We sell stained oak furniture for dining rooms and hallways, and customers keep asking for somewhere to put dishes, linen and large books.
We need a freestanding tall wooden cabinet with doors, finished to match that range.

1. Size: at most 1,100 mm wide, 600 mm deep and 2,100 mm high. Its back stands within 10 mm of a flat wall.
2. Storage: at least four levels, each 280 mm clear in height and 400 mm deep. Some levels must be movable without tools, in steps of 50 mm or less.
3. Load: 40 kg spread over any level, with less than 3 mm of sag after years of use.
4. Access: the front opens fully, and a hinged door swings at least 170°. An opening door reaches no more than 550 mm in front of the case. Hallways are narrow, so nothing may stick out from the closed doors.
5. Closing: doors stay shut by themselves and open with a pull of 15 to 40 N.
6. Look: real oak on all visible faces. Sides and doors must read as planks, not flat board.
7. Climate: heated homes, 35 to 65% relative humidity over the year, without splits or binding doors.
8. Floors: up to 5 mm out of level.
9. Safety before fixing: empty, with every door open square to the front and 10 kg hung on one free edge, it must not tip.
10. Safety when fixed to the wall: it withstands a child's 300 N down on an open door's free edge together with an 80 N forward pull at 1.6 m. The door must survive too.
11. Delivery: two people carry it upstairs. No single lift over 70 kg once it is taken apart with a screwdriver.
12. Volume and cost: 300 a year, at a making cost of no more than €900 each.
13. Maker: a cabinet shop working in small batches. It has no budget for special tooling and uses stock cutters only.

## Design

**What the wood and the child ask for**

Two things drive this cabinet: oak that moves and people who pull on doors. From 35 to 65% humidity I expect oak glued at about 8% moisture to reach 12%. At 0.36% of width per point that is 1.44% across the grain. A solid oak side 485 mm deep would grow 7 mm, and a pair of solid doors nearly 14 mm. Neither can be pinned to a rigid carcass or closed against its neighbour.

Flat veneered board would stay put and cost less, but it doesn't read as planks. So I mix them. Oak-veneered plywood makes the broad parts, and solid oak makes the narrow uprights, where screws, hinges and shelf pins need to hold. This also serves the €900 aim, because solid oak goes only where it works or shows.

**Case and levels**

The case is 950 mm wide, 485 deep and 1,530 high. A fixed shelf at half height and one loose shelf in each half give four levels. With the loose shelves in their middle holes, the tightest clear height is 316 mm, under the upper door catches. Holes at 32 mm pitch let each loose shelf move 128 mm up or down.

For sag I take a loose shelf 896 mm long and 466 deep, with plywood at 8,000 MPa. With 40 kg and its own 7 kg, 5 × 461 × 896³ / (384 × 8,000 × 607,000) gives 0.9 mm, and I double that for creep: 1.8 mm. An 18 mm shelf comes to more than 4 mm and fails, so the shelves are 25 mm, and the bottom matches them. That also leaves 8.5 mm of wood on each side of an 8 mm dowel in the edge. Each loose shelf rests on four bought supports of 25 kg, and routed seats keep it from sliding.

**Sides that look planked and can move**

Each side has a 93 mm front plank and a 128 mm rear plank, both 26 mm oak, with an 18 mm plywood panel between. The panel's 8 mm tongues sit dry in the planks' grooves, with 2 mm of room at each plank. The rear plank has 75 mm of wood beyond the middle of its dowels, which swells 1.1 mm into that room. Two oak boards, each 65 × 8 mm, are glued side by side on the panel. They make a third raised plank, with an 8 mm step down to the recesses.

Bottom and fixed shelf are held by six glued dowels at each end, two in each plank and two in the panel. The dowelled panels brace the case from front to rear. A 9 mm back, screwed into rebates, braces it sideways. Two oak rails, 90 × 25 mm, carry the top, which is screwed from below so that its own screws don't show.

**Doors**

One door over the whole front would reach about 955 mm into the hallway, and sliding doors never free more than half the front. Two hinged doors reach 478 mm.

Common concealed hinges open to about 110°. Wide-angle ones reach 170° with nothing to spare, and fold a bulky arm into the case. I choose loose-pin butt hinges with the pin 3.5 mm outside the side. The door then swings to 194°, where its rounded edge meets the side. The pins lift out, so doors come off without tools.

A door is 32 mm thick: two oak stiles, with a 15 mm plywood panel glued between them. It carries the same 8 mm boards on both faces, since boards on one face only would bow it. Between the two rows of hinge screws lie 208 mm of solid oak, which swell 3.0 mm into a 5 mm meeting gap.

A knob would stick out, so the pull is a pocket 24 mm deep, undercut by 8 mm behind a 6 mm lip. Two sprung magnetic catches of 1.5 kg hold each door with 29 N. Rubber buffers set the 3 mm gap to the case and take the closing blow.

**Standing up**

I take tipping about the front levellers' studs. Case and base weigh 89 kg, centred about 250 mm behind them, and give 220 Nm. Two 12 kg doors held square to the front take back 56 Nm, which leaves roughly 165. Ten kilograms on a door's edge, 477 mm out, use 47 Nm.

The levellers sit in an oak foot frame that reaches 35 mm beyond the plinth. With the foot flush to the plinth they would stand 35 mm further back, and 113 kg × 9.81 × 0.035 m = 39 Nm would be lost. The foot also reaches past the hinge barrels at the sides.

The child's 300 N takes 143 Nm and the 80 N pull takes 128, together 106 more than the 165. The cabinet must therefore be fixed. Webbing straps from the back would run almost upright to the wall and let it lean about 3° before they drew tight. Two steel angle brackets, 50 × 50 × 35 mm, leave no such slack, though they show above the top. Each has two screws that go down through the top and 15 mm into the oak rear rail.

**Making 300 a year**

Planks and stiles are planed oak, grooved, mortised and drilled on the router. Mortises and pockets have 5.5 mm corners for a stock cutter. Panels are cut from sheet and tongued from the inner face with the outer face on the bed, so the tongue stays 8 mm whatever the sheet measures. Shelves, top and back are routed too, and holes in edges are drilled in a jig. Plinth boards are ripped from sheet, and mitred at the front so that no end grain shows. Oak strips cover the other exposed plywood edges. Hinges, catches, buffers, supports, levellers, wall brackets, dowels and screws are bought.

**Assembly**

1. Glue the boards to the side and door panels, add the stiles to the doors, and slide the side planks on dry.
2. Dowel bottom, fixed shelf and rails into one side, then add the other side.
3. Screw on top, back and wall brackets.
4. Build plinth and foot as one base. Screw it up under the bottom through the open foot, where the screws stand at least 25 mm clear of the front and rear rails.
5. Fit hinge leaves, catches and buffers, then the shelves. Hang the doors and drop in the pins.

**Check against the brief**

1. Size: met. It is 1,000 mm wide over the foot, 523 deep to the wall and 1,852 high over the wall brackets. The wall is 3 mm behind the back, just clear of the screw heads.
2. Storage: met, with four levels, 316 mm clear, 466 mm deep and 32 mm steps.
3. Load: met by calculation at 1.8 mm; creep is to be tested.
4. Access: met, at 194° and 478 mm, with flush pulls.
5. Closing: met on the catches' rating, 29 N.
6. Look: met, with oak or oak veneer on all visible faces and raised planks on sides and doors. The brown stain and matt lacquer have still to be matched to a sample from your range.
7. Climate: met by calculation for binding, with 2 mm left between the doors. That doesn't settle splits, since the 65 mm boards are glued fast to plywood; to be tested over a year.
8. Floors: met. Levellers screw out 9 mm with 9 mm of full thread still engaged.
9. Safety before fixing: met, 47 Nm against about 165.
10. Safety when fixed: met by calculation for tipping; the door is to be tested. The 106 Nm that the weight doesn't hold pull the brackets forward with 106 / 1.8 = 59 N. The load hangs at one side, so I let one bracket take twice that, 120 N. Its upright leg bends at the lower wall screw, 24 mm up, with 120 × 24 / 31 = 93 MPa, and mild steel bears about 200. Levered over the leg's upper end, that screw pulls with 120 × 50 / 26 = 231 N, so its plug must suit the wall and hold that. The door, its hinges and their screws are to be tested under the same load. The hinges' 15 kg a pair is a door's weight in daily use, not their strength. With the outer hinges 1.26 m apart, child, door and the 80 N pull draw the top one forward with (300 × 0.477 + 12 × 9.81 × 0.24) / 1.26 + 80 = 216 N. The leaf levers that about threefold, so each of its three screws bears some 216 N, and in oak one holds over 1,000 N.
11. Delivery: met. Without doors, loose shelves and base, the case weighs about 60 kg.
12. Volume and cost: not costed, so the €900 isn't shown. Material, bought parts and shop hours must be priced before release. Plywood cores, stock hardware and one piece serving both hands where possible all help.
13. Maker: met, with stock cutters and simple jigs.

I accept some further weak spots. The hinges have no adjustment, so the levellers must bring the doors into line. No stay holds a door at full opening. The doors have no cross rails and rely on the glued panel to stay square. The front and rear planks are handed, which means four patterns instead of two.

Because a child may hang on these doors, I won't release the cabinet until a door has passed its test.

design.py (build123d, millimetres) builds the pieces and their assembly, and ends with product, the parts list, where each made piece names the folder of its shop programs. Its other words: bodies: what moves as one, the first standing still; joins: how the copies of a body hold; joints: a tree, each at 0 in the pose drawn; holds_by: the pair that keeps a setting, or hand, or load; stops: copies that meet at the end of a range; order: each copy with the way it comes from, and how far; show: about six seconds of the product at work; carries: the load of its use; yearly: how many are made in a year; spec: the ratings, loads, sizes and flows of such a product.

FILE: design.py
"""Tall plank-sided oak cabinet with two overlay doors. The case's front edge is x = 0, its rear is at +x."""
from math import asin, atan2, degrees, hypot

from build123d import *

# Case
WIDTH = 950
DEPTH, SIDE_H = 485, 1530
TOP_T, TOP_OVERHANG = 20, 16
SHEET_TOLERANCE = 0.15  # plywood is calibrated under its oak veneers, so that lippings and nosings sand flush
FRONT_PLANK_W, MIDDLE_PLANK_W, REAR_PLANK_W = 93, 130, 128
PLANK_T, PANEL_T = 26, 18
PLANK_R, EASE = 6, 2  # rounding of the planks, and of the other arrises
LIPPING = 5
PANEL_ROOM = 2  # a side panel lies dry in its grooves, and each plank has this room to swell
POCKET_R = 5.5  # corners of routed pockets
TONGUE_T, TONGUE_L, GROOVE_DEPTH, PLAY = 8, 10, 11, 0.2
SHELF_T, NOSING_W, RAIL_W = 25, 20, 90
BACK_T, REBATE_W, BACK_PLAY = 9, 17, 0.5
ROW, PITCH, PIN_HOLES, LOOSE_FROM_MID = 37, 32, 9, 384  # rows of the 32 mm system
SHELF_PLAY, SHELF_SETBACK = 1, 5
SEAT_W, SEAT_L, SEAT_DEPTH = 16, 16, 3  # seats that keep a loose shelf on its pins and the pins in

# Plinth and foot
PLINTH_H, PLINTH_SETBACK = 215, 10
FOOT_T, FOOT_REACH, FOOT_R = 32, 35, 12
FOOT_W, LAP, CLEAT = 75, 25, 26
MITRE_DOWELS = (38, 58)  # from the foot's outer edge
UPPER_CLEAT_W, DRIVER_ROOM = 100, 25  # its screws are driven through the open foot, at least this far from the rails

# Levelling glide M10 x 25 in a flush wood insert M10 x 20
LEVELLER_D, LEVELLER_T, STUD_D, STUD_L, STUD_PITCH = 40, 5, 10, 25, 1.5
INSERT_D, INSERT_L, INSERT_LEAD, INSERT_SOCKET, INSERT_PILOT = 16, 20, 4, 6, 13.5
LEVELLER_Y, LEVELLER_IN = 400, 24  # its rim lies just inside the toe, against tipping

# Angle bracket 50 x 50 x 35 to the wall, which the heads of the back screws just clear
BRACKET_L, BRACKET_W, BRACKET_T, BRACKET_Y, BRACKET_HOLES, BRACKET_HOLE_D, WALL_GAP = 50, 35, 2.5, 300, (24, 40), 5, 3

# Doors
DOOR_T, DOOR_GAP, DOOR_DROP = 32, 3, 2
DOOR_PANEL_T = 15
HINGE_STILE_W, PULL_STILE_W = 45, 72
MEETING_GAP = 5  # the four stiles swell 3 into it between 8 and 12 % moisture
PULL_L, PULL_W, PULL_DEPTH, PULL_LIP, PULL_UNDERCUT, PULL_FROM_EDGE = 130, 28, 24, 6, 8, 32
BUFFER_D = 10  # as thick as the door's gap

# Loose-pin butt hinge 60 x 50
HINGE_PITCH, HINGE_L, BARREL_D, LONG_KNUCKLE, TIP_H = 630, 60, 6.6, 34, 7
LEAF_W, LEAF_T, LEAF_R, HINGE_PIN_D, PLUG_L, KNUCKLE_PLAY = 25, 1.8, 6, 3, 6, 0.1
PIN_OUTSET, LEAF_SCREW_PITCH = 3.5, 21

# Sprung magnetic catch 40 x 20; its poles give way, and the buffers take the closing blow
CATCH_L, CATCH_W, CATCH_H, CATCH_BLOCK, CATCH_EAR, CATCH_SCREWS = 40, 20, 13, 20, 3, 30
POLE_L, POLE_T, POLE_PITCH, POLE_PROUD, CATCH_SLOT = 16, 1.5, 7.5, 2, (6, 3.5)
STRIKE_L, STRIKE_W, STRIKE_T, STRIKE_SCREWS = 32, 16, 1.5, 23

# Shelf support with plate, 5 mm pin, 14 x 16
PIN_D, PIN_IN, PIN_HOLE_DEPTH = 5, 10, 12
LEDGE_W, LEDGE_OUT, LEDGE_H, LEDGE_T, LEDGE_UP = 14, 16, 15, 2.2, 5

# Fasteners: diameter and length
BACK_SCREW, BACK_SCREW_COUNT, BACK_SCREW_LOW, BACK_SCREW_PITCH = (3.5, 25), 8, 45, 209
HINGE_SCREW, TOP_SCREW, CLEAT_SCREW, FOOT_SCREW = (3.5, 25), (4, 40), (4, 45), (4, 50)
BLOCK_SCREW, CATCH_SCREW, STRIKE_SCREW, BRACKET_SCREW = (4, 40), (2.9, 16), (3, 16), (4.2, 38)
END_SCREWS, SIDE_SCREWS = (-45, 45), (-65, 65)  # from the middle of a corner block
BACK_SCREW_IN, CROSS_SCREWS, SCREW_ROW = 10.5, (-230, 0, 230), (-375, -125, 125, 375)
DOWEL_D, DOWEL_L, DOWEL_IN_PLANK, DOWEL_IN_PANEL, DOWEL_IN_FOOT = 8, 40, 18, 12, 21
PANEL_DOWELS, CLEAT_DOWELS = (-96, 96), (-300, 0, 300)  # from the piece's middle
PILOT = {2.9: 2, 3: 2, 3.5: 2.5, 4: 2.8, 4.2: 3}  # drill for each screw
CLEARANCE, TIP_ROOM = 0.5, 1  # round a screw's shank, and under its tip

RIGHT, LEFT = HANDS = (-1, 1)  # seen from the front; also the sign of y
INSIDE = WIDTH - 2 * PLANK_T
PANEL_W, PANEL_L = DEPTH - FRONT_PLANK_W - REAR_PLANK_W - 2 * PANEL_ROOM, SIDE_H - 2 * LIPPING
PANEL_X = FRONT_PLANK_W + PANEL_ROOM + PANEL_W / 2
DOOR_PANEL_W = (WIDTH - MEETING_GAP) / 2 - HINGE_STILE_W - PULL_STILE_W
DOOR_PANEL_FACE = (DOOR_T + DOOR_PANEL_T) / 2
SHELF_REAR = DEPTH - BACK_T
PLINTH_L, PLINTH_D = WIDTH - 2 * PLINTH_SETBACK, DEPTH - PLINTH_SETBACK
FOOT_L, FOOT_D = PLINTH_L + 2 * FOOT_REACH, PLINTH_D + FOOT_REACH
CLEAT_IN = PANEL_T + CLEAT / 2
CLEAT_X, BLOCK_Y = (PLINTH_SETBACK + CLEAT_IN, DEPTH - CLEAT_IN), PLINTH_L / 2 - CLEAT_IN
CLEAT_L, PLINTH_SIDE_X = 2 * BLOCK_Y - CLEAT, (PLINTH_SETBACK + DEPTH - LIPPING) / 2
CLEAT_SCREW_IN = FOOT_W + DRIVER_ROOM
CLEAT_SCREW_X = (PLINTH_SETBACK + CLEAT_SCREW_IN, DEPTH - CLEAT_SCREW_IN)
PLINTH_Z = LEVELLER_T + FOOT_T
CASE_Z = PLINTH_Z + PLINTH_H
MID_Z, TOP_Z = CASE_Z + SIDE_H / 2, CASE_Z + SIDE_H
DOOR_Z = MID_Z - DOOR_DROP
SHELF_Z, RAIL_Z = MID_Z - SHELF_T / 2, TOP_Z - SHELF_T
DOWEL_Z = [z + SHELF_T / 2 for z in (CASE_Z, SHELF_Z, RAIL_Z)]
DOWEL_X = (ROW, ROW + PITCH, DEPTH - ROW - PITCH, DEPTH - ROW)
LOOSE_Z = (MID_Z - LOOSE_FROM_MID, MID_Z + LOOSE_FROM_MID)
PIN_X = (ROW, DEPTH - ROW)
SEATS = [(x - SHELF_SETBACK - NOSING_W, s * (INSIDE / 2 - SHELF_PLAY), 0) for s in HANDS for x in PIN_X]
PIN_Z = [z + PITCH * (i - PIN_HOLES // 2) for z in LOOSE_Z for i in range(PIN_HOLES)]
BACK_SCREW_Z = [CASE_Z + BACK_SCREW_LOW + i * BACK_SCREW_PITCH for i in range(BACK_SCREW_COUNT)]
BACK_SCREWS = [(s * (INSIDE / 2 + BACK_SCREW_IN), z) for s in HANDS for z in BACK_SCREW_Z] + [(y, z) for z in DOWEL_Z for y in CROSS_SCREWS]
TOP_SCREWS = [(x, y) for x in (RAIL_W / 2, SHELF_REAR - RAIL_W / 2) for y in SCREW_ROW]
HINGES = (-HINGE_PITCH, 0, HINGE_PITCH)
LEAF_SCREWS = (-LEAF_SCREW_PITCH, 0, LEAF_SCREW_PITCH)
MORTISE_L, MORTISE_W = HINGE_L + 2 * PLAY, LEAF_W - PIN_OUTSET + PLAY
LEAF_SCREW_IN = PLANK_T / 2
CATCH_X, CATCH_Y, CATCH_SCREW_IN = STRIKE_T - DOOR_GAP, (MEETING_GAP + PULL_STILE_W) / 2, (CATCH_W + POLE_PROUD) / 2
STRIKES = [end * (SIDE_H / 2 - SHELF_T - CATCH_H / 2) for end in (-1, 1)]
BRACKET_SCREWS = [(DEPTH + WALL_GAP - d, s * BRACKET_Y) for s in HANDS for d in BRACKET_HOLES]
NOSE = (DOOR_GAP / 2 + DOOR_T - PLANK_R, PIN_OUTSET + PLANK_R)  # centre of the door's rounded edge, from the pin
SWING = round(180 + degrees(atan2(NOSE[1], NOSE[0]) - asin((PLANK_R - PIN_OUTSET) / hypot(*NOSE))), 1)

X, Y, Z = Vector(1, 0, 0), Vector(0, 1, 0), Vector(0, 0, 1)
ALONG_X, ALONG_Y = (Align.CENTER, Align.MIN, Align.MIN), (Align.MIN, Align.CENTER, Align.MIN)
ON_BASE = (Align.CENTER, Align.CENTER, Align.MIN)


# Features that many pieces share

def facing(point, normal):
    return Plane(point, z_dir=normal).location


def bore(points, normal, d, depth):
    """Holes in the face that looks along the normal."""
    with Locations(*[facing(p, normal) for p in points]):
        Hole(d / 2, depth)


def pilot(points, normal, screw, grip):
    """Pilot holes for screws that first pass through a piece of this grip."""
    bore(points, normal, PILOT[screw[0]], screw[1] - grip + TIP_ROOM)


def countersink(points, normal, screw):
    with Locations(*[facing(p, normal) for p in points]):
        CounterSinkHole((screw[0] + CLEARANCE) / 2, screw[0], counter_sink_angle=90)


def arris(axis, *ends):
    """The edges along an axis that lie furthest toward each of the given directions."""
    found = edges().filter_by(axis)
    for end in ends:
        found = found.group_by(Axis((0, 0, 0), end))[-1]
    return found


def groove(y, panel_face):
    with Locations((0, y, panel_face - (TONGUE_T + PLAY) / 2)):
        Box(SIDE_H, 2 * GROOVE_DEPTH, TONGUE_T + PLAY, mode=Mode.SUBTRACT)


def dowel_rest(first):
    """Depth of a dowel's second hole."""
    return DOWEL_L + 2 * TIP_ROOM - first


def dowel_ends(xs, in_side=DOWEL_IN_PLANK):
    for s in HANDS:
        bore([(x, s * INSIDE / 2, SHELF_T / 2) for x in xs], s * Y, DOWEL_D, dowel_rest(in_side))


def catch_pilots(z, normal):
    pilot([(CATCH_X + CATCH_SCREW_IN, s * CATCH_Y + t * CATCH_SCREWS / 2, z) for s in HANDS for t in HANDS], normal, CATCH_SCREW, CATCH_EAR)


def cross_recess(d, z):
    with Locations((0, 0, z)):
        for turn in (0, 90):
            Box(d, d / 4, d, rotation=(0, 0, turn), mode=Mode.SUBTRACT)


def tongued(length, width, thickness):
    with BuildPart() as piece:
        Box(length, width, thickness, align=ON_BASE)
        with Locations((0, 0, thickness - TONGUE_T)):
            Box(length, width + 2 * TONGUE_L, TONGUE_T, align=ON_BASE)
    return piece.part


def softened(width, thickness, rounded, *eased):
    """A plank whose outer face is rounded toward one direction, and eased at its ends and toward the others."""
    with BuildPart() as profile:
        Box(SIDE_H, width, thickness, align=ALONG_X)
        fillet(arris(Axis.X, Z, rounded), PLANK_R)
    with BuildPart() as piece:
        Box(SIDE_H, width, thickness, align=ALONG_X)
        fillet(arris(Axis.Y, Z) + [edge for way in eased for edge in arris(Axis.X, Z, way)], EASE)
        add(profile.part, mode=Mode.INTERSECT)
    return piece.part


# Sides and doors: x runs along the height from the middle, z outward from the inner face

def make_side_panel():  # dowelled to the bottom and the fixed shelf, it braces the case
    with BuildPart() as panel:
        add(tongued(PANEL_L, PANEL_W, PANEL_T))
        bore([(z - MID_Z, y, 0) for z in DOWEL_Z[:2] for y in PANEL_DOWELS], -Z, DOWEL_D, DOWEL_IN_PANEL)
    return panel.part


def make_side_lipping():
    return tongued(LIPPING, PANEL_W, PANEL_T)


def make_door_panel():
    return tongued(PANEL_L, DOOR_PANEL_W, DOOR_PANEL_T)


def make_door_lipping():
    return tongued(LIPPING, DOOR_PANEL_W, DOOR_PANEL_T)


def make_front_plank(hand):
    hinges = [hand * (DOOR_Z + z - MID_Z) for z in HINGES]
    with BuildPart() as plank:
        add(softened(FRONT_PLANK_W, PLANK_T, Y, -Y))
        groove(FRONT_PLANK_W, PANEL_T)
        with BuildSketch(Plane.XZ):
            with Locations(*[(x, PLANK_T) for x in hinges]):
                RectangleRounded(MORTISE_L, 2 * MORTISE_W, POCKET_R)
        extrude(amount=-LEAF_T, mode=Mode.SUBTRACT)
        pilot([(x + d, LEAF_T, PLANK_T - LEAF_SCREW_IN) for x in hinges for d in LEAF_SCREWS], -Y, HINGE_SCREW, LEAF_T)
        bore([(z - MID_Z, y, 0) for z in DOWEL_Z for y in DOWEL_X[:2]], -Z, DOWEL_D, DOWEL_IN_PLANK)
        bore([(z - MID_Z, ROW, 0) for z in PIN_Z], -Z, PIN_D, PIN_HOLE_DEPTH)
    return plank.part


def make_rear_plank(hand):
    with BuildPart() as plank:
        add(softened(REAR_PLANK_W, PLANK_T, -Y, Y))
        groove(0, PANEL_T)
        with Locations((0, REAR_PLANK_W - BACK_T, 0)):
            Box(SIDE_H, BACK_T, REBATE_W, align=ALONG_X, mode=Mode.SUBTRACT)
        pilot([(hand * (z - MID_Z), REAR_PLANK_W - BACK_T, BACK_SCREW_IN) for z in BACK_SCREW_Z], Y, BACK_SCREW, BACK_T)
        bore([(z - MID_Z, REAR_PLANK_W - y, 0) for z in DOWEL_Z for y in DOWEL_X[:2]], -Z, DOWEL_D, DOWEL_IN_PLANK)
        bore([(z - MID_Z, REAR_PLANK_W - ROW, 0) for z in PIN_Z], -Z, PIN_D, PIN_HOLE_DEPTH)
    return plank.part


def make_middle_plank():  # one of the two boards that meet in its seam, each narrow enough to be glued flat on plywood
    return softened(MIDDLE_PLANK_W / 2, PLANK_T - PANEL_T, Y)


def stile(width):
    with BuildPart() as piece:
        Box(SIDE_H, width, DOOR_T, align=ALONG_X)
        fillet(edges().group_by(Axis.Z)[-1], PLANK_R)
        fillet(edges().group_by(Axis.Z)[0], EASE)
    return piece.part


def make_hinge_stile():
    with BuildPart() as piece:
        add(stile(HINGE_STILE_W))
        groove(HINGE_STILE_W, DOOR_PANEL_FACE)
        with BuildSketch():
            with Locations(*[(x, 0) for x in HINGES]):
                RectangleRounded(MORTISE_L, 2 * MORTISE_W, POCKET_R)
        extrude(amount=LEAF_T, mode=Mode.SUBTRACT)
        pilot([(x + d, LEAF_SCREW_IN, LEAF_T) for x in HINGES for d in LEAF_SCREWS], -Z, HINGE_SCREW, LEAF_T)
    return piece.part


def make_pull_stile():  # with an undercut finger pull
    with BuildPart() as piece:
        add(stile(PULL_STILE_W))
        groove(0, DOOR_PANEL_FACE)
        floor = Plane((0, PULL_STILE_W - PULL_FROM_EDGE, DOOR_T - PULL_DEPTH))
        with BuildSketch(floor):
            SlotOverall(PULL_L, PULL_W)
        extrude(amount=PULL_DEPTH, mode=Mode.SUBTRACT)
        fillet(faces().sort_by(Axis.Z)[-1].inner_wires().edges(), EASE)
        with BuildSketch(floor):
            SlotOverall(PULL_L + 2 * PULL_UNDERCUT, PULL_W + 2 * PULL_UNDERCUT)
        extrude(amount=PULL_DEPTH - PULL_LIP, mode=Mode.SUBTRACT)
        pilot([(x, (PULL_STILE_W + s * STRIKE_SCREWS) / 2, 0) for x in STRIKES for s in HANDS], -Z, STRIKE_SCREW, STRIKE_T)
    return piece.part


# Across the case: y runs along the piece, and z = 0 is its underside

def make_fixed_shelf():
    with BuildPart() as shelf:
        with Locations((NOSING_W, 0, 0)):
            Box(SHELF_REAR - NOSING_W, INSIDE, SHELF_T, align=ALONG_Y)
        dowel_ends(DOWEL_X)
        dowel_ends([PANEL_X + x for x in PANEL_DOWELS], DOWEL_IN_PANEL)
        pilot([(SHELF_REAR, y, SHELF_T / 2) for y in CROSS_SCREWS], X, BACK_SCREW, BACK_T)
    return shelf.part


def make_bottom():
    with BuildPart() as bottom:
        add(make_fixed_shelf())
        pilot([(x, y, 0) for x in CLEAT_SCREW_X for y in SCREW_ROW], -Z, CLEAT_SCREW, SHELF_T)
    return bottom.part


def make_loose_shelf():
    with BuildPart() as shelf:
        Box(SHELF_REAR - NOSING_W - 2 * SHELF_SETBACK, INSIDE - 2 * SHELF_PLAY, SHELF_T, align=ALONG_Y)
        with BuildSketch():
            with Locations(*SEATS):
                RectangleRounded(SEAT_W, 2 * SEAT_L, POCKET_R)
        extrude(amount=SEAT_DEPTH, mode=Mode.SUBTRACT)
    return shelf.part


def make_loose_nosing():
    with BuildPart() as nosing:
        Box(NOSING_W, INSIDE - 2 * SHELF_PLAY, SHELF_T, align=ALONG_Y)
        fillet(arris(Axis.Y, -X), EASE)
    return nosing.part


def make_shelf_nosing():
    with BuildPart() as nosing:
        Box(NOSING_W, INSIDE, SHELF_T, align=ALONG_Y)
        fillet(arris(Axis.Y, -X), EASE)
    return nosing.part


def make_bottom_nosing():
    with BuildPart() as nosing:
        add(make_shelf_nosing())
        catch_pilots(SHELF_T, Z)
    return nosing.part


def make_front_rail():
    with BuildPart() as rail:
        Box(RAIL_W, INSIDE, SHELF_T, align=ALONG_Y)
        dowel_ends(DOWEL_X[:2])
        countersink([(RAIL_W / 2, y, 0) for y in SCREW_ROW], -Z, TOP_SCREW)
        catch_pilots(0, -Z)
    return rail.part


def make_rear_rail():
    with BuildPart() as rail:
        Box(RAIL_W, INSIDE, SHELF_T, align=ALONG_Y)
        dowel_ends([x - SHELF_REAR + RAIL_W for x in DOWEL_X[2:]])
        countersink([(RAIL_W / 2, y, 0) for y in SCREW_ROW], -Z, TOP_SCREW)
        pilot([(RAIL_W, y, SHELF_T / 2) for y in CROSS_SCREWS], X, BACK_SCREW, BACK_T)
        pilot([(x - SHELF_REAR + RAIL_W, y, SHELF_T) for x, y in BRACKET_SCREWS], Z, BRACKET_SCREW, TOP_T + BRACKET_T)
    return rail.part


def make_top():
    with BuildPart() as top:
        with Locations((LIPPING - TOP_OVERHANG, 0, 0)):
            Box(DEPTH + TOP_OVERHANG - 2 * LIPPING, WIDTH - 2 * LIPPING, TOP_T, align=ALONG_Y)
        pilot([(x, y, 0) for x, y in TOP_SCREWS], -Z, TOP_SCREW, SHELF_T)
        bore([(x, y, TOP_T) for x, y in BRACKET_SCREWS], Z, BRACKET_SCREW[0] + CLEARANCE, TOP_T)
    return top.part


def make_top_long_lipping():
    with BuildPart() as lipping:
        Box(LIPPING, WIDTH, TOP_T, align=ALONG_Y)
        fillet(edges().group_by(Axis.X)[-1], EASE)
    return lipping.part


def make_top_end_lipping():
    with BuildPart() as lipping:
        Box(LIPPING, DEPTH + TOP_OVERHANG - 2 * LIPPING, TOP_T, align=ALONG_Y)
        fillet(arris(Axis.Y, X), EASE)
    return lipping.part


def make_back():
    with BuildPart() as back:
        Box(BACK_T, INSIDE + 2 * (REBATE_W - BACK_PLAY), SIDE_H, align=ALONG_Y)
        bore([(BACK_T, y, z - CASE_Z) for y, z in BACK_SCREWS], X, BACK_SCREW[0] + CLEARANCE, BACK_T)
    return back.part


# Plinth and foot: in boards and rails x runs along the piece, y inward from its outer face

def mitred(length, width, height, ends):
    """A rail whose ends toward these signs of x are mitred."""
    with BuildPart() as piece:
        with BuildSketch():
            Polygon((-length / 2, 0), (length / 2, 0), (length / 2 - width * (1 in ends), width), (-length / 2 + width * (-1 in ends), width), align=None)
        extrude(amount=height)
    return piece.part


def plinth_holes():
    pilot([(s * BLOCK_Y, PANEL_T, PLINTH_H / 2 + z) for s in HANDS for z in END_SCREWS], Y, BLOCK_SCREW, CLEAT)
    bore([(x, PANEL_T, PLINTH_H - SHELF_T / 2) for x in CLEAT_DOWELS], Y, DOWEL_D, DOWEL_IN_PANEL)


def make_plinth_front():
    with BuildPart() as board:
        add(mitred(PLINTH_L, PANEL_T, PLINTH_H, HANDS))
        plinth_holes()
    return board.part


def make_plinth_side():
    with BuildPart() as board:
        add(mitred(PLINTH_D - LIPPING, PANEL_T, PLINTH_H, [-1]))
        pilot([(x - PLINTH_SIDE_X, PANEL_T, PLINTH_H / 2 + z) for x in CLEAT_X for z in SIDE_SCREWS], Y, BLOCK_SCREW, CLEAT)
    return board.part


def make_plinth_rear():
    with BuildPart() as board:
        Box(PLINTH_L - 2 * PANEL_T, PANEL_T, PLINTH_H, align=ALONG_X)
        plinth_holes()
    return board.part


def make_plinth_lipping():
    with BuildPart() as lipping:
        Box(LIPPING, PANEL_T, PLINTH_H, align=ALONG_Y)
    return lipping.part


def make_corner_block():
    with BuildPart() as block:
        Box(CLEAT, CLEAT, PLINTH_H)
        for face, heights in ((X, END_SCREWS), (Y, SIDE_SCREWS)):
            countersink([face * CLEAT / 2 + Z * z for z in heights], face, BLOCK_SCREW)
    return block.part

def make_upper_cleat():
    with BuildPart() as cleat:
        Box(CLEAT_L, UPPER_CLEAT_W, SHELF_T, align=ALONG_X)
        bore([(x, 0, SHELF_T / 2) for x in CLEAT_DOWELS], -Y, DOWEL_D, dowel_rest(DOWEL_IN_PANEL))
        countersink([(x, CLEAT_SCREW_IN - PANEL_T, 0) for x in SCREW_ROW], -Z, CLEAT_SCREW)
    return cleat.part


def make_lower_cleat():
    with BuildPart() as cleat:
        Box(CLEAT, CLEAT_L, CLEAT, align=ON_BASE)
        pilot([(0, y, 0) for y in SCREW_ROW], -Z, FOOT_SCREW, FOOT_T)
    return cleat.part


def insert_holes():
    bore([(s * LEVELLER_Y, LEVELLER_IN, 0) for s in HANDS], -Z, INSERT_PILOT, STUD_L + TIP_ROOM)

def foot_rail(length, ends):
    with BuildPart() as rail:
        add(mitred(length, FOOT_W, FOOT_T, []))
        fillet(arris(Axis.X, Z, -Y), FOOT_R)
        fillet(arris(Axis.X, -Z, -Y), EASE)
        add(mitred(length, FOOT_W, FOOT_T, ends), mode=Mode.INTERSECT)
        for end in ends:
            bore([(end * (length / 2 - d), d, FOOT_T / 2) for d in MITRE_DOWELS], end * X + Y, DOWEL_D, DOWEL_IN_FOOT)
    return rail.part


def make_foot_front():
    with BuildPart() as rail:
        add(foot_rail(FOOT_L, HANDS))
        countersink([(x, FOOT_REACH + CLEAT_IN, 0) for x in SCREW_ROW], -Z, FOOT_SCREW)
        insert_holes()
    return rail.part


def make_foot_side(hand):
    with BuildPart() as rail:
        add(foot_rail(FOOT_D, [hand]))
        with BuildSketch():  # housing for the rear rail's lap
            with Locations((-hand * FOOT_D / 2, FOOT_W)):
                RectangleRounded(2 * (FOOT_W + POCKET_R), 2 * (LAP + PLAY), POCKET_R)
        extrude(amount=FOOT_T / 2, mode=Mode.SUBTRACT)
    return rail.part


def make_foot_rear():
    with BuildPart() as rail:
        Box(FOOT_L - 2 * FOOT_W, FOOT_W, FOOT_T, align=ALONG_X)
        Box(FOOT_L - 2 * (FOOT_W - LAP), FOOT_W, FOOT_T / 2, align=ALONG_X)
        countersink([(x, CLEAT_IN, 0) for x in SCREW_ROW], -Z, FOOT_SCREW)
        insert_holes()
    return rail.part


# Bought parts

def leaf(side, knuckles):
    """A hinge leaf as it lies with the door shut; the pin is the z axis."""
    face = side * (BARREL_D / 2 - LEAF_T)
    with BuildPart() as piece:
        with Locations((face + side * LEAF_T / 2, (LEAF_W + PIN_OUTSET) / 2, 0)):
            Box(LEAF_T, LEAF_W - PIN_OUTSET, HINGE_L)
        fillet(arris(Axis.X, Y), LEAF_R)
        for low, high in knuckles:
            with BuildSketch(Plane.XY.offset(low)):
                Circle(BARREL_D / 2)
                with Locations((face + side * LEAF_T / 2, PIN_OUTSET / 2)):
                    Rectangle(LEAF_T, PIN_OUTSET)
                Circle((HINGE_PIN_D + KNUCKLE_PLAY) / 2, mode=Mode.SUBTRACT)
            extrude(amount=high - low)
        countersink([(face, PIN_OUTSET + LEAF_SCREW_IN, z) for z in LEAF_SCREWS], -side * X, HINGE_SCREW)
    return piece.part


def make_case_leaf():
    inner = LONG_KNUCKLE / 2 + KNUCKLE_PLAY
    return leaf(1, [(-HINGE_L / 2, -inner), (inner, HINGE_L / 2)])


def make_door_leaf():
    return leaf(-1, [(-LONG_KNUCKLE / 2, LONG_KNUCKLE / 2)])


def button(shank_d, shank_l):
    with BuildPart() as piece:
        Cylinder(BARREL_D / 2, TIP_H, align=ON_BASE)
        fillet(edges().sort_by(Axis.Z)[-1], 2)
        chamfer(edges().sort_by(Axis.Z)[0], 0.4)
        with Locations((0, 0, TIP_H / 2)):
            Torus(BARREL_D / 2, 0.4, mode=Mode.SUBTRACT)
        with Locations((0, 0, -shank_l)):
            Cylinder(shank_d / 2, shank_l, align=ON_BASE)
    return piece.part


def make_hinge_pin():  # its weight keeps it in and it lifts out; here it stays with the case leaf
    return button(HINGE_PIN_D, HINGE_L - PLUG_L - 1)


def make_hinge_tip():
    return button(HINGE_PIN_D + KNUCKLE_PLAY, PLUG_L)


def make_catch():  # housing, spring, magnet and poles are drawn as one
    with BuildPart() as housing:
        with Locations((0, POLE_PROUD, 0)):
            Box(CATCH_L, CATCH_W - POLE_PROUD, CATCH_EAR, align=ALONG_X)
            fillet(edges().filter_by(Axis.Z), 3)
            Box(CATCH_BLOCK, CATCH_W - POLE_PROUD, CATCH_H, align=ALONG_X)
        fillet(arris(Axis.Y, Z), 1)
        with BuildSketch():
            with Locations(*[(s * CATCH_SCREWS / 2, CATCH_SCREW_IN) for s in HANDS]):
                SlotOverall(*CATCH_SLOT, rotation=90)
        extrude(amount=CATCH_EAR, mode=Mode.SUBTRACT)
        with Locations(*[(0, POLE_PROUD / 2, (CATCH_H + s * POLE_PITCH) / 2) for s in HANDS]):
            Box(POLE_L, POLE_PROUD, POLE_T)
    return housing.part


def make_strike():
    with BuildPart() as strike:
        Box(STRIKE_W, STRIKE_L, STRIKE_T, align=ON_BASE)
        fillet(edges().filter_by(Axis.Z), 2)
        countersink([(0, s * STRIKE_SCREWS / 2, STRIKE_T) for s in HANDS], Z, STRIKE_SCREW)
    return strike.part


def make_buffer():
    with BuildPart() as buffer:
        Cylinder(BUFFER_D / 2, DOOR_GAP, align=ON_BASE)
        fillet(edges().sort_by(Axis.Z)[-1], 1)
    return buffer.part


def make_wall_bracket():  # x = 0 is the wall, and z = 0 the upper face of the top
    heel = (Align.MAX, Align.CENTER, Align.MIN)
    with BuildPart() as bracket:
        Box(BRACKET_L, BRACKET_W, BRACKET_T, align=heel)
        Box(BRACKET_T, BRACKET_W, BRACKET_L, align=heel)
        fillet(arris(Axis.Z, -X) + arris(Axis.X, Z), EASE)
        fillet(arris(Axis.Y, X, -Z), BRACKET_T)
        bore([(-d, 0, BRACKET_T) for d in BRACKET_HOLES], Z, BRACKET_HOLE_D, BRACKET_T)
        bore([(-BRACKET_T, 0, d) for d in BRACKET_HOLES], -X, BRACKET_HOLE_D, BRACKET_T)
    return bracket.part


def make_shelf_pin():
    under = LEDGE_UP - LEDGE_T
    with BuildPart() as support:
        with BuildSketch(Plane.YZ):  # the plate against the side and the ledge under the shelf
            Polygon((LEDGE_UP, 0), (LEDGE_UP, LEDGE_OUT), (under, LEDGE_OUT), (under, LEDGE_T), (LEDGE_UP - LEDGE_H, LEDGE_T), (LEDGE_UP - LEDGE_H, 0), align=None)
        extrude(amount=LEDGE_W / 2, both=True)
        fillet(arris(Axis.Y, Z), LEDGE_W / 4)
        fillet(arris(Axis.Z, -Y), LEDGE_W / 4)
        with BuildSketch(Plane.YZ):  # the rib under the ledge
            Polygon((under, LEDGE_T), (under, 0.9 * LEDGE_OUT), (LEDGE_UP - 0.9 * LEDGE_H, LEDGE_T), align=None)
        extrude(amount=LEDGE_T / 2, both=True)
        with Locations((0, 0, -PIN_IN)):
            Cylinder(PIN_D / 2, PIN_IN + LEDGE_T / 2, align=ON_BASE)
        chamfer(edges().filter_by(GeomType.CIRCLE).group_by(Axis.Z)[0], 0.1 * PIN_D)
    return support.part


def make_dowel():  # flutes left out
    with BuildPart() as dowel:
        Cylinder(DOWEL_D / 2, DOWEL_L)
        chamfer(edges().filter_by(GeomType.CIRCLE), 1)
    return dowel.part


def make_leveller():  # turned by its rim, with that corner eased off the floor
    with BuildPart() as leveller:
        Cylinder(LEVELLER_D / 2, LEVELLER_T, align=ON_BASE)
        fillet(edges().sort_by(Axis.Z)[0], 1)
        Cylinder(STUD_D / 2, LEVELLER_T + STUD_L, align=ON_BASE)
        chamfer(edges().sort_by(Axis.Z)[-1], 1)
    return leveller.part


def make_leveller_insert():
    with BuildPart() as insert:
        Cylinder(INSERT_D / 2, INSERT_L, align=ON_BASE)
        Hole(STUD_D / 2)
        with BuildSketch():
            RegularPolygon((STUD_D + PLAY) / 2, 6, major_radius=False)
        extrude(amount=INSERT_SOCKET, mode=Mode.SUBTRACT)
    return insert.part


def make_wood_screw(d, length):
    with BuildPart() as screw:
        with BuildSketch(Plane.XZ):
            Polygon((0, 0), (0, -length), (d / 2, 1.2 * d - length), (d / 2, -d / 2), (d, 0), align=None)
        revolve(axis=Axis.Z)
        cross_recess(d, 0)
    return screw.part


def make_pan_screw(d, length):
    head = 0.83 * d
    with BuildPart() as screw:
        Cylinder(0.95 * d, head, align=ON_BASE)
        fillet(edges().sort_by(Axis.Z)[-1], d / 2)
        with BuildSketch(Plane.XZ):
            Polygon((0, 0), (0, -length), (d / 2, 0.8 * d - length), (d / 2, 0), align=None)
        revolve(axis=Axis.Z)
        cross_recess(d, head)
    return screw.part


# Places

def side(s, x):
    return Plane((x, s * INSIDE / 2, MID_Z), x_dir=s * Z, z_dir=s * Y).location


def door(s, y):
    return Plane((-DOOR_GAP, s * (WIDTH / 2 - y), DOOR_Z), x_dir=-s * Z, z_dir=-X).location


def pivot(s, z=0):
    return Vector(-DOOR_GAP / 2, s * (WIDTH / 2 + PIN_OUTSET), DOOR_Z + z)


def sunk(point, normal, depth):
    """A dowel in a hole of this depth in the face that looks along the normal."""
    return facing(Vector(point) + normal * (DOWEL_L / 2 + TIP_ROOM - depth), normal)


if __name__ == "__main__":
    side_panel, side_lipping, middle_plank = make_side_panel(), make_side_lipping(), make_middle_plank()
    door_panel, door_lipping = make_door_panel(), make_door_lipping()
    hinge_stile, pull_stile, loose_shelf, loose_nosing = make_hinge_stile(), make_pull_stile(), make_loose_shelf(), make_loose_nosing()
    long_lipping, end_lipping, plinth_lipping = make_top_long_lipping(), make_top_end_lipping(), make_plinth_lipping()
    plinth_side, block, upper_cleat, lower_cleat = make_plinth_side(), make_corner_block(), make_upper_cleat(), make_lower_cleat()
    case_leaf, door_leaf, hinge_pin, hinge_tip = make_case_leaf(), make_door_leaf(), make_hinge_pin(), make_hinge_tip()
    housing, strike, buffer, shelf_pin, dowel = make_catch(), make_strike(), make_buffer(), make_shelf_pin(), make_dowel()
    leveller, insert, bracket = make_leveller(), make_leveller_insert(), make_wall_bracket()
    hinge_screw, top_screw, block_screw, cleat_screw, foot_screw, strike_screw = (
        make_wood_screw(*size) for size in (HINGE_SCREW, TOP_SCREW, BLOCK_SCREW, CLEAT_SCREW, FOOT_SCREW, STRIKE_SCREW))
    back_screw, catch_screw, bracket_screw = (make_pan_screw(*size) for size in (BACK_SCREW, CATCH_SCREW, BRACKET_SCREW))

    in_sides = [Plane((PANEL_X, s * INSIDE / 2, MID_Z), x_dir=Z, z_dir=s * Y).location for s in HANDS]
    in_doors = [door(s, HINGE_STILE_W + DOOR_PANEL_W / 2) * Pos(0, 0, DOOR_PANEL_FACE - DOOR_PANEL_T) for s in HANDS]
    # A door panel is planked on both faces, which keeps it flat
    planked = [p * Pos(0, 0, PANEL_T) for p in in_sides] + [p * face for p in in_doors for face in (Pos(0, 0, DOOR_PANEL_T), Rot(180, 0, 0))]
    catches = [Plane((CATCH_X, s * CATCH_Y, z), x_dir=-up * Y, z_dir=up * Z).location for s in HANDS for z, up in ((CASE_Z + SHELF_T, 1), (RAIL_Z, -1))]
    strikes = [Plane((-DOOR_GAP, s * CATCH_Y, DOOR_Z + z), x_dir=Z, z_dir=X).location for s in HANDS for z in STRIKES]
    brackets = [Pos(DEPTH + WALL_GAP, s * BRACKET_Y, TOP_Z + TOP_T) for s in HANDS]
    cleats = [Location((x, 0, CASE_Z - SHELF_T), turn) for x, turn in ((PLINTH_SETBACK + PANEL_T, -90), (DEPTH - PANEL_T, 90))]
    panel_ends = [Pos(end * (SIDE_H - LIPPING) / 2, 0, 0) for end in (-1, 1)]
    hinges = [Plane(pivot(s, z), x_dir=X, z_dir=-s * Z).location for s in HANDS for z in HINGES]
    leaf_screws = {t: [h * facing((t * DOOR_GAP / 2, PIN_OUTSET + LEAF_SCREW_IN, z), -t * X) for h in hinges for z in LEAF_SCREWS] for t in (1, -1)}
    corners = [Plane((x, s * BLOCK_Y, PLINTH_Z + PLINTH_H / 2), x_dir=t * X, z_dir=-t * s * Z).location for x, t in zip(CLEAT_X, (1, -1)) for s in HANDS]
    plinth_sides = [Plane((PLINTH_SIDE_X, s * PLINTH_L / 2, z), x_dir=X, z_dir=-s * Z).location for s, z in zip(HANDS, (PLINTH_Z, CASE_Z))]
    foot_x = DEPTH - FOOT_D
    feet = [Pos(x, s * LEVELLER_Y, 0) for x in (foot_x + LEVELLER_IN, DEPTH - LEVELLER_IN) for s in HANDS]

    assembly = Compound(children=[
        *[p * side_panel for p in in_sides],  # Side panel
        *[p * end * side_lipping for p in in_sides for end in panel_ends],  # Side lipping
        *[p * door_panel for p in in_doors],  # Door panel
        *[p * end * door_lipping for p in in_doors for end in panel_ends],  # Door lipping
        side(RIGHT, 0) * make_front_plank(RIGHT),  # Right front plank-1
        side(LEFT, 0) * make_front_plank(LEFT),  # Left front plank-1
        side(RIGHT, DEPTH - REAR_PLANK_W) * make_rear_plank(RIGHT),  # Right rear plank-1
        side(LEFT, DEPTH - REAR_PLANK_W) * make_rear_plank(LEFT),  # Left rear plank-1
        *[p * Rot(0, 0, turn) * middle_plank for p in planked for turn in (0, 180)],  # Middle plank
        *[door(s, 0) * hinge_stile for s in HANDS],  # Hinge stile
        *[door(s, HINGE_STILE_W + DOOR_PANEL_W) * pull_stile for s in HANDS],  # Pull stile
        Pos(0, 0, CASE_Z) * make_bottom(),  # Bottom-1
        Pos(0, 0, CASE_Z) * make_bottom_nosing(),  # Bottom nosing-1
        Pos(0, 0, SHELF_Z) * make_fixed_shelf(),  # Fixed shelf-1
        Pos(0, 0, SHELF_Z) * make_shelf_nosing(),  # Shelf nosing-1
        *[Pos(SHELF_SETBACK + NOSING_W, 0, z + LEDGE_UP - SEAT_DEPTH) * loose_shelf for z in LOOSE_Z],  # Loose shelf
        *[Pos(SHELF_SETBACK, 0, z + LEDGE_UP - SEAT_DEPTH) * loose_nosing for z in LOOSE_Z],  # Loose nosing
        Pos(0, 0, RAIL_Z) * make_front_rail(),  # Front rail-1
        Pos(SHELF_REAR - RAIL_W, 0, RAIL_Z) * make_rear_rail(),  # Rear rail-1
        Pos(0, 0, TOP_Z) * make_top(),  # Top-1
        *[Location((x, 0, TOP_Z), turn) * long_lipping for x, turn in ((LIPPING - TOP_OVERHANG, 180), (DEPTH - LIPPING, 0))],  # Top long lipping
        *[Location(((DEPTH - TOP_OVERHANG) / 2, s * (WIDTH / 2 - LIPPING), TOP_Z), s * 90) * end_lipping for s in HANDS],  # Top end lipping
        Pos(SHELF_REAR, 0, CASE_Z) * make_back(),  # Back-1
        Location((PLINTH_SETBACK, 0, PLINTH_Z), -90) * make_plinth_front(),  # Plinth front-1
        *[p * plinth_side for p in plinth_sides],  # Plinth side
        Location((DEPTH, 0, PLINTH_Z), 90) * make_plinth_rear(),  # Plinth rear-1
        *[Pos(DEPTH - LIPPING, s * (PLINTH_L - PANEL_T) / 2, PLINTH_Z) * plinth_lipping for s in HANDS],  # Plinth lipping
        *[c * block for c in corners],  # Corner block
        *[c * upper_cleat for c in cleats],  # Upper cleat
        *[Pos(x, 0, PLINTH_Z) * lower_cleat for x in CLEAT_X],  # Lower cleat
        Location((foot_x, 0, LEVELLER_T), -90) * make_foot_front(),  # Foot front-1
        Pos(DEPTH - FOOT_D / 2, -FOOT_L / 2, LEVELLER_T) * make_foot_side(RIGHT),  # Right foot side-1
        Location((DEPTH - FOOT_D / 2, FOOT_L / 2, LEVELLER_T), 180) * make_foot_side(LEFT),  # Left foot side-1
        Location((DEPTH, 0, LEVELLER_T), 90) * make_foot_rear(),  # Foot rear-1
        *[h * case_leaf for h in hinges],  # Case leaf
        *[h * door_leaf for h in hinges],  # Door leaf
        *[Pos(pivot(s, z + HINGE_L / 2)) * hinge_pin for s in HANDS for z in HINGES],  # Hinge pin
        *[facing(pivot(s, z - HINGE_L / 2), -Z) * hinge_tip for s in HANDS for z in HINGES],  # Hinge tip
        *[c * housing for c in catches],  # Catch
        *[p * strike for p in strikes],  # Strike
        *[facing((0, s * CATCH_Y, z), -X) * buffer for s in HANDS for z in DOWEL_Z[::2]],  # Buffer
        *[Plane((x, s * INSIDE / 2, z), x_dir=s * X, z_dir=-s * Y).location * shelf_pin for s in HANDS for z in LOOSE_Z for x in PIN_X],  # Shelf pin
        *[sunk((x, s * INSIDE / 2, z), -s * Y, DOWEL_IN_PLANK) * dowel for s in HANDS for z in DOWEL_Z for x in DOWEL_X],  # Case dowel
        *[sunk((PANEL_X + x, s * INSIDE / 2, z), -s * Y, DOWEL_IN_PANEL) * dowel for s in HANDS for z in DOWEL_Z[:2] for x in PANEL_DOWELS],  # Panel dowel
        *[c * sunk((x, 0, SHELF_T / 2), Y, DOWEL_IN_PANEL) * dowel for c in cleats for x in CLEAT_DOWELS],  # Cleat dowel
        *[facing((foot_x + d, s * (FOOT_L / 2 - d), LEVELLER_T + FOOT_T / 2), X + s * Y) * dowel for s in HANDS for d in MITRE_DOWELS],  # Foot dowel
        *[p * leveller for p in feet],  # Leveller
        *[p * Pos(0, 0, LEVELLER_T) * insert for p in feet],  # Leveller insert
        *[p * bracket for p in brackets],  # Wall bracket
        *[Pos(x, y, TOP_Z + TOP_T + BRACKET_T) * bracket_screw for x, y in BRACKET_SCREWS],  # Bracket screw
        *[p * hinge_screw for p in leaf_screws[1] + leaf_screws[-1]],  # Hinge screw
        *[facing((DEPTH, y, z), X) * back_screw for y, z in BACK_SCREWS],  # Back screw
        *[facing((x, y, RAIL_Z), -Z) * top_screw for x, y in TOP_SCREWS],  # Top screw
        *[c * facing(face * CLEAT / 2 + Z * z, face) * block_screw for face, zs in ((X, END_SCREWS), (Y, SIDE_SCREWS)) for c in corners for z in zs],  # Block screw
        *[facing((x, y, CASE_Z - SHELF_T), -Z) * cleat_screw for x in CLEAT_SCREW_X for y in SCREW_ROW],  # Cleat screw
        *[facing((x, y, LEVELLER_T), -Z) * foot_screw for x in CLEAT_X for y in SCREW_ROW],  # Foot screw
        *[c * Pos(t * CATCH_SCREWS / 2, CATCH_SCREW_IN, CATCH_EAR) * catch_screw for c in catches for t in HANDS],  # Catch screw
        *[p * Pos(0, t * STRIKE_SCREWS / 2, STRIKE_T) * strike_screw for p in strikes for t in HANDS],  # Strike screw
    ])


def each(name, first, last=None):
    return [f"{name}-{i}" for i in range(first, (last or first) + 1)]


def put(copies, way=None, travel=60):
    return {"put": copies, "from": list(way), "travel": travel} if way else {"put": copies}


def glue(copy, *others):
    return [[copy, other, "glue"] for other in others]


def thread(male, d, pitch, start, end):
    return {"male": male, "d": d, "pitch": pitch, "from": [0, 0, start], "to": [0, 0, end]}

OAK = ["Side lipping", "Door lipping", "Right front plank", "Left front plank", "Right rear plank", "Left rear plank", "Middle plank", "Hinge stile",
       "Pull stile", "Bottom nosing", "Shelf nosing", "Loose nosing", "Front rail", "Rear rail", "Top long lipping", "Top end lipping", "Plinth lipping",
       "Foot front", "Right foot side", "Left foot side", "Foot rear"]
BARE_OAK, BARE_PLYWOOD = ["Corner block", "Lower cleat"], ["Upper cleat"]
PLYWOOD = ["Side panel", "Door panel", "Bottom", "Fixed shelf", "Loose shelf", "Top", "Back", "Plinth front", "Plinth side", "Plinth rear"]  # oak veneered
FINISH = "#9a6842 oak"  # brown stain under matt lacquer
HINGE = {"bought": "loose-pin butt hinge 60 x 50 x 1.8, button tips, steel, 15 kg a pair", "material": "mild steel", "finish": "antique brass"}
CATCH = {"bought": "sprung magnetic cupboard catch with strike, 40 long, poles give 2 mm, 1.5 kg", "material": "mild steel", "finish": "zinc steel"}
DOWEL = {"bought": "wood dowel 8 x 40, beech, fluted", "material": "beech", "finish": "beech", "grams": 1.3}

joins, doors, ahead, hanging = [], {}, [], []

for i, (s, hand) in enumerate(zip(HANDS, ("Right", "Left"))):
    front, rear, foot, plinth = f"{hand} front plank-1", f"{hand} rear plank-1", f"{hand} foot side-1", ("Plinth front-1", "Plinth rear-1")[i]
    side_core, door_core, hinged, pulled = (f"{name}-{i + 1}" for name in ("Side panel", "Door panel", "Hinge stile", "Pull stile"))
    middle, planks = each("Middle plank", 2 * i + 1, 2 * i + 2), each("Middle plank", 4 * i + 5, 4 * i + 8)
    side_ends, door_ends = (each(name, 2 * i + 1, 2 * i + 2) for name in ("Side lipping", "Door lipping"))
    leaves, leaf_screws = each("Door leaf", 3 * i + 1, 3 * i + 3), each("Hinge screw", 9 * i + 19, 9 * i + 27)
    strikes, strike_screws = each("Strike", 2 * i + 1, 2 * i + 2), each("Strike screw", 4 * i + 1, 4 * i + 4)
    dowels = each("Case dowel", 12 * i + 1, 12 * i + 12) + each("Panel dowel", 4 * i + 1, 4 * i + 4)
    boards = ["Bottom-1"] * 4 + ["Fixed shelf-1"] * 4 + ["Front rail-1"] * 2 + ["Rear rail-1"] * 2 + ["Bottom-1"] * 2 + ["Fixed shelf-1"] * 2
    for dowel, board, upright in zip(dowels, boards, [front, front, rear, rear] * 3 + [side_core] * 4):
        joins += glue(dowel, board, upright)
    for dowel in each("Cleat dowel", 3 * i + 1, 3 * i + 3):
        joins += glue(dowel, plinth, f"Upper cleat-{i + 1}")
    for dowel in each("Foot dowel", 2 * i + 1, 2 * i + 2):
        joins += glue(dowel, "Foot front-1", foot)
    joins += glue(side_core, "Bottom-1", "Fixed shelf-1", *middle, *side_ends) + glue(door_core, hinged, pulled, *planks, *door_ends)
    joins += glue(foot, "Foot front-1", "Foot rear-1", f"Plinth side-{i + 1}")
    joins += glue(f"Plinth side-{i + 1}", "Plinth front-1", "Plinth rear-1", f"Plinth lipping-{i + 1}", f"Corner block-{i + 1}", f"Corner block-{i + 3}")
    joins += glue("Top-1", f"Top long lipping-{i + 1}", f"Top end lipping-{i + 1}") + glue(f"Loose shelf-{i + 1}", f"Loose nosing-{i + 1}")
    joins += glue(plinth, f"Upper cleat-{i + 1}", f"Lower cleat-{i + 1}", *each("Corner block", 2 * i + 1, 2 * i + 2))
    joins += [[f"Loose shelf-{i + 1}", f"Shelf pin-{2 * i + k}", "rests"] for k in (1, 2, 5, 6)]
    joins += glue(f"Buffer-{2 * i + 1}", "Bottom nosing-1") + glue(f"Buffer-{2 * i + 2}", "Front rail-1")
    doors[f"{hand} door"] = [door_core, *planks, hinged, pulled, *door_ends, *leaves, *leaf_screws, *strikes, *strike_screws]
    ahead += [
        {"group": f"{hand} side", "steps": [put([side_core]), put(side_ends, s * Y), *[put([board], s * Y) for board in middle],
                                            put([front], -X), put([rear], X), put(dowels, -s * Y)]},
        {"group": f"{hand} door", "steps": [put([door_core]), put(door_ends, -X), *[put([board], way) for board, way in zip(planks, (-X, -X, X, X))],
                                            put([hinged], s * Y), put([pulled], -s * Y), put(leaves + strikes, X), put(leaf_screws + strike_screws, X)]},
        {"group": f"shelf {i + 1}", "steps": [put([f"Loose shelf-{i + 1}"]), put([f"Loose nosing-{i + 1}"], -X)]}]
    hanging += [put([f"@{hand} door"], -X, 100), put(each("Hinge pin", 3 * i + 1, 3 * i + 3), Z, 70)]

product = {
    "name": "Tall plank-sided oak cabinet",
    "yearly": 300,
    "pieces": {
        **{name: {"folder": name.lower().replace(" ", "_"), "material": material, "finish": finish}
           for material, finish, names in (("oak", FINISH, OAK), ("oak", "oak", BARE_OAK), ("plywood", FINISH, PLYWOOD), ("plywood", "oak", BARE_PLYWOOD))
           for name in names},
        "Case leaf": {**HINGE, "grams": 23}, "Door leaf": {**HINGE, "grams": 25}, "Hinge pin": {**HINGE, "grams": 5}, "Hinge tip": {**HINGE, "grams": 2},
        "Catch": {**CATCH, "material": "ABS", "finish": "brown plastic", "grams": 11}, "Strike": {**CATCH, "grams": 5.7},
        "Buffer": {"bought": "self-adhesive rubber door buffer 10 x 3", "material": "rubber", "finish": "brown rubber", "grams": 0.2},
        "Shelf pin": {"bought": "shelf support with plate, 5 mm pin, 14 x 16, 25 kg", "material": "zamak", "finish": "nickel", "grams": 8.6},
        "Case dowel": DOWEL, "Panel dowel": DOWEL, "Cleat dowel": DOWEL, "Foot dowel": DOWEL,
        "Leveller": {"bought": "levelling glide M10 x 25, steel, flat nylon-capped base 40 x 5, 150 kg", "material": "mild steel", "finish": "black plastic", "grams": 40,
                     "threads": [thread(True, STUD_D, STUD_PITCH, LEVELLER_T, LEVELLER_T + STUD_L)]},
        "Leveller insert": {"bought": "screw-in wood insert M10 x 20, outer thread 16, headless, hex drive", "material": "zinc alloy", "finish": "zinc", "grams": 5,
                            "threads": [thread(False, STUD_D, STUD_PITCH, INSERT_SOCKET, INSERT_L), thread(True, INSERT_D, -INSERT_LEAD, 0, INSERT_L)]},
        "Wall bracket": {"bought": "steel angle bracket 50 x 50 x 35 x 2.5, two 5 mm holes in each leg, with wall screws and plugs",
                         "material": "mild steel", "finish": "zinc steel", "grams": 65},
        **{name: {"bought": f"{kind} {d}x{length}"} for name, kind, (d, length) in (
            ("Hinge screw", "WOOD", HINGE_SCREW), ("Top screw", "WOOD", TOP_SCREW), ("Cleat screw", "WOOD", CLEAT_SCREW), ("Foot screw", "WOOD", FOOT_SCREW),
            ("Block screw", "WOOD", BLOCK_SCREW), ("Strike screw", "WOOD", STRIKE_SCREW), ("Back screw", "TAPPING", BACK_SCREW), ("Catch screw", "TAPPING", CATCH_SCREW),
            ("Bracket screw", "TAPPING", BRACKET_SCREW))}},
    "bodies": {"case": ["Bottom-1"], **doors},
    "joins": joins + glue("Bottom-1", "Bottom nosing-1") + glue("Fixed shelf-1", "Shelf nosing-1"),
    # The catches hold a door only when it is shut; open, it stays where the hand leaves it
    "joints": [{"name": name, "type": "hinge", "on": "case", "moves": name, "at": list(pivot(s)), "axis": [0, 0, -s],
                "range": [0, SWING], "holds_by": [f"Catch-{2 * i}", f"Strike-{2 * i}"]} for i, (s, name) in enumerate(zip(HANDS, doors), 1)],
    "stops": [stop for i, name in enumerate(doors, 1) for stop in (
        {"joint": name, "at": 0, "between": [f"Pull stile-{i}", f"Buffer-{2 * i}"]},
        {"joint": name, "at": SWING, "between": [f"Hinge stile-{i}", name.replace("door", "front plank-1")]})],
    "order": [
        *ahead,
        {"group": "bottom", "steps": [put(["Bottom-1"]), put(["Bottom nosing-1"], -X)]},
        {"group": "fixed shelf", "steps": [put(["Fixed shelf-1"]), put(["Shelf nosing-1"], -X)]},
        {"group": "top", "steps": [put(["Top-1"]), put(each("Top end lipping", 1, 2), Z), put(each("Top long lipping", 1, 2), Z)]},
        {"group": "foot", "steps": [
            put(["Foot front-1"]), put(each("Foot dowel", 1, 2), X - Y), put(each("Foot dowel", 3, 4), X + Y),
            put(["Right foot side-1"], X - Y), put(["Left foot side-1"], X + Y), put(["Foot rear-1"], -Z), put(each("Leveller insert", 1, 4), -Z)]},
        {"group": "base", "steps": [
            put(["Plinth front-1"]), put(["Plinth side-1"], -Y), put(["Plinth side-2"], Y), put(each("Plinth lipping", 1, 2), X), put(["Plinth rear-1"], X),
            put(each("Corner block", 1, 4), Z, 240), put(each("Block screw", 1, 4), X), put(each("Block screw", 5, 8), -X),
            put(each("Block screw", 9, 10) + each("Block screw", 13, 14), Y), put(each("Block screw", 11, 12) + each("Block screw", 15, 16), -Y),
            put(each("Cleat dowel", 1, 3), X), put(["Upper cleat-1"], X), put(each("Cleat dowel", 4, 6), -X), put(["Upper cleat-2"], -X),
            put(each("Lower cleat", 1, 2), -Z), put(["@foot"], -Z), put(each("Foot screw", 1, 8), -Z), put(each("Leveller", 1, 4), -Z)]},
        put(["@Right side"]), put(["@bottom"], Y), put(["@fixed shelf"], Y), put(["Front rail-1", "Rear rail-1"], Y), put(["@Left side"], Y),
        put(["@top"], Z), put(each("Top screw", 1, len(TOP_SCREWS)), -Z),
        put(["Back-1"], X), put(each("Back screw", 1, len(BACK_SCREWS)), X),
        put(each("Wall bracket", 1, 2), Z), put(each("Bracket screw", 1, len(BRACKET_SCREWS)), Z),
        put(["@base"], -Z), put(each("Cleat screw", 1, 8), -Z, 280),
        put(each("Case leaf", 1, 6) + each("Hinge tip", 1, 6), -X), put(each("Hinge screw", 1, 18), -X),
        put(each("Catch", 1, 4) + each("Buffer", 1, 4), -X),
        put(each("Catch screw", 1, 2) + each("Catch screw", 5, 6), Z), put(each("Catch screw", 3, 4) + each("Catch screw", 7, 8), -Z),
        put(each("Shelf pin", 1, 4), Y), put(each("Shelf pin", 5, 8), -Y),
        *[{"put": [f"@shelf {i}"], "path": [[0, 0, 10], [-500, 0, 0]]} for i in (1, 2)],
        *hanging],
    "show": [{"move": {"Right door": 120}, "seconds": 1.5}, {"move": {"Left door": 120}, "seconds": 1.5},
             {"move": {"Left door": 0}, "seconds": 1.5}, {"move": {"Right door": 0}, "seconds": 1.5}],
    "carries": [{"on": [board], "newtons": 400} for board in ("Bottom-1", "Fixed shelf-1", "Loose shelf-1", "Loose shelf-2")],
    "spec": {"size": [DEPTH + WALL_GAP + DOOR_GAP + DOOR_T, FOOT_L, TOP_Z + TOP_T + BRACKET_L], "grams": 113000,
             "loads": [{"on": "Pull stile-1", "newtons": 300, "way": [0, 0, -1]}, {"joint": "Right door", "newtons": 100}]},
}
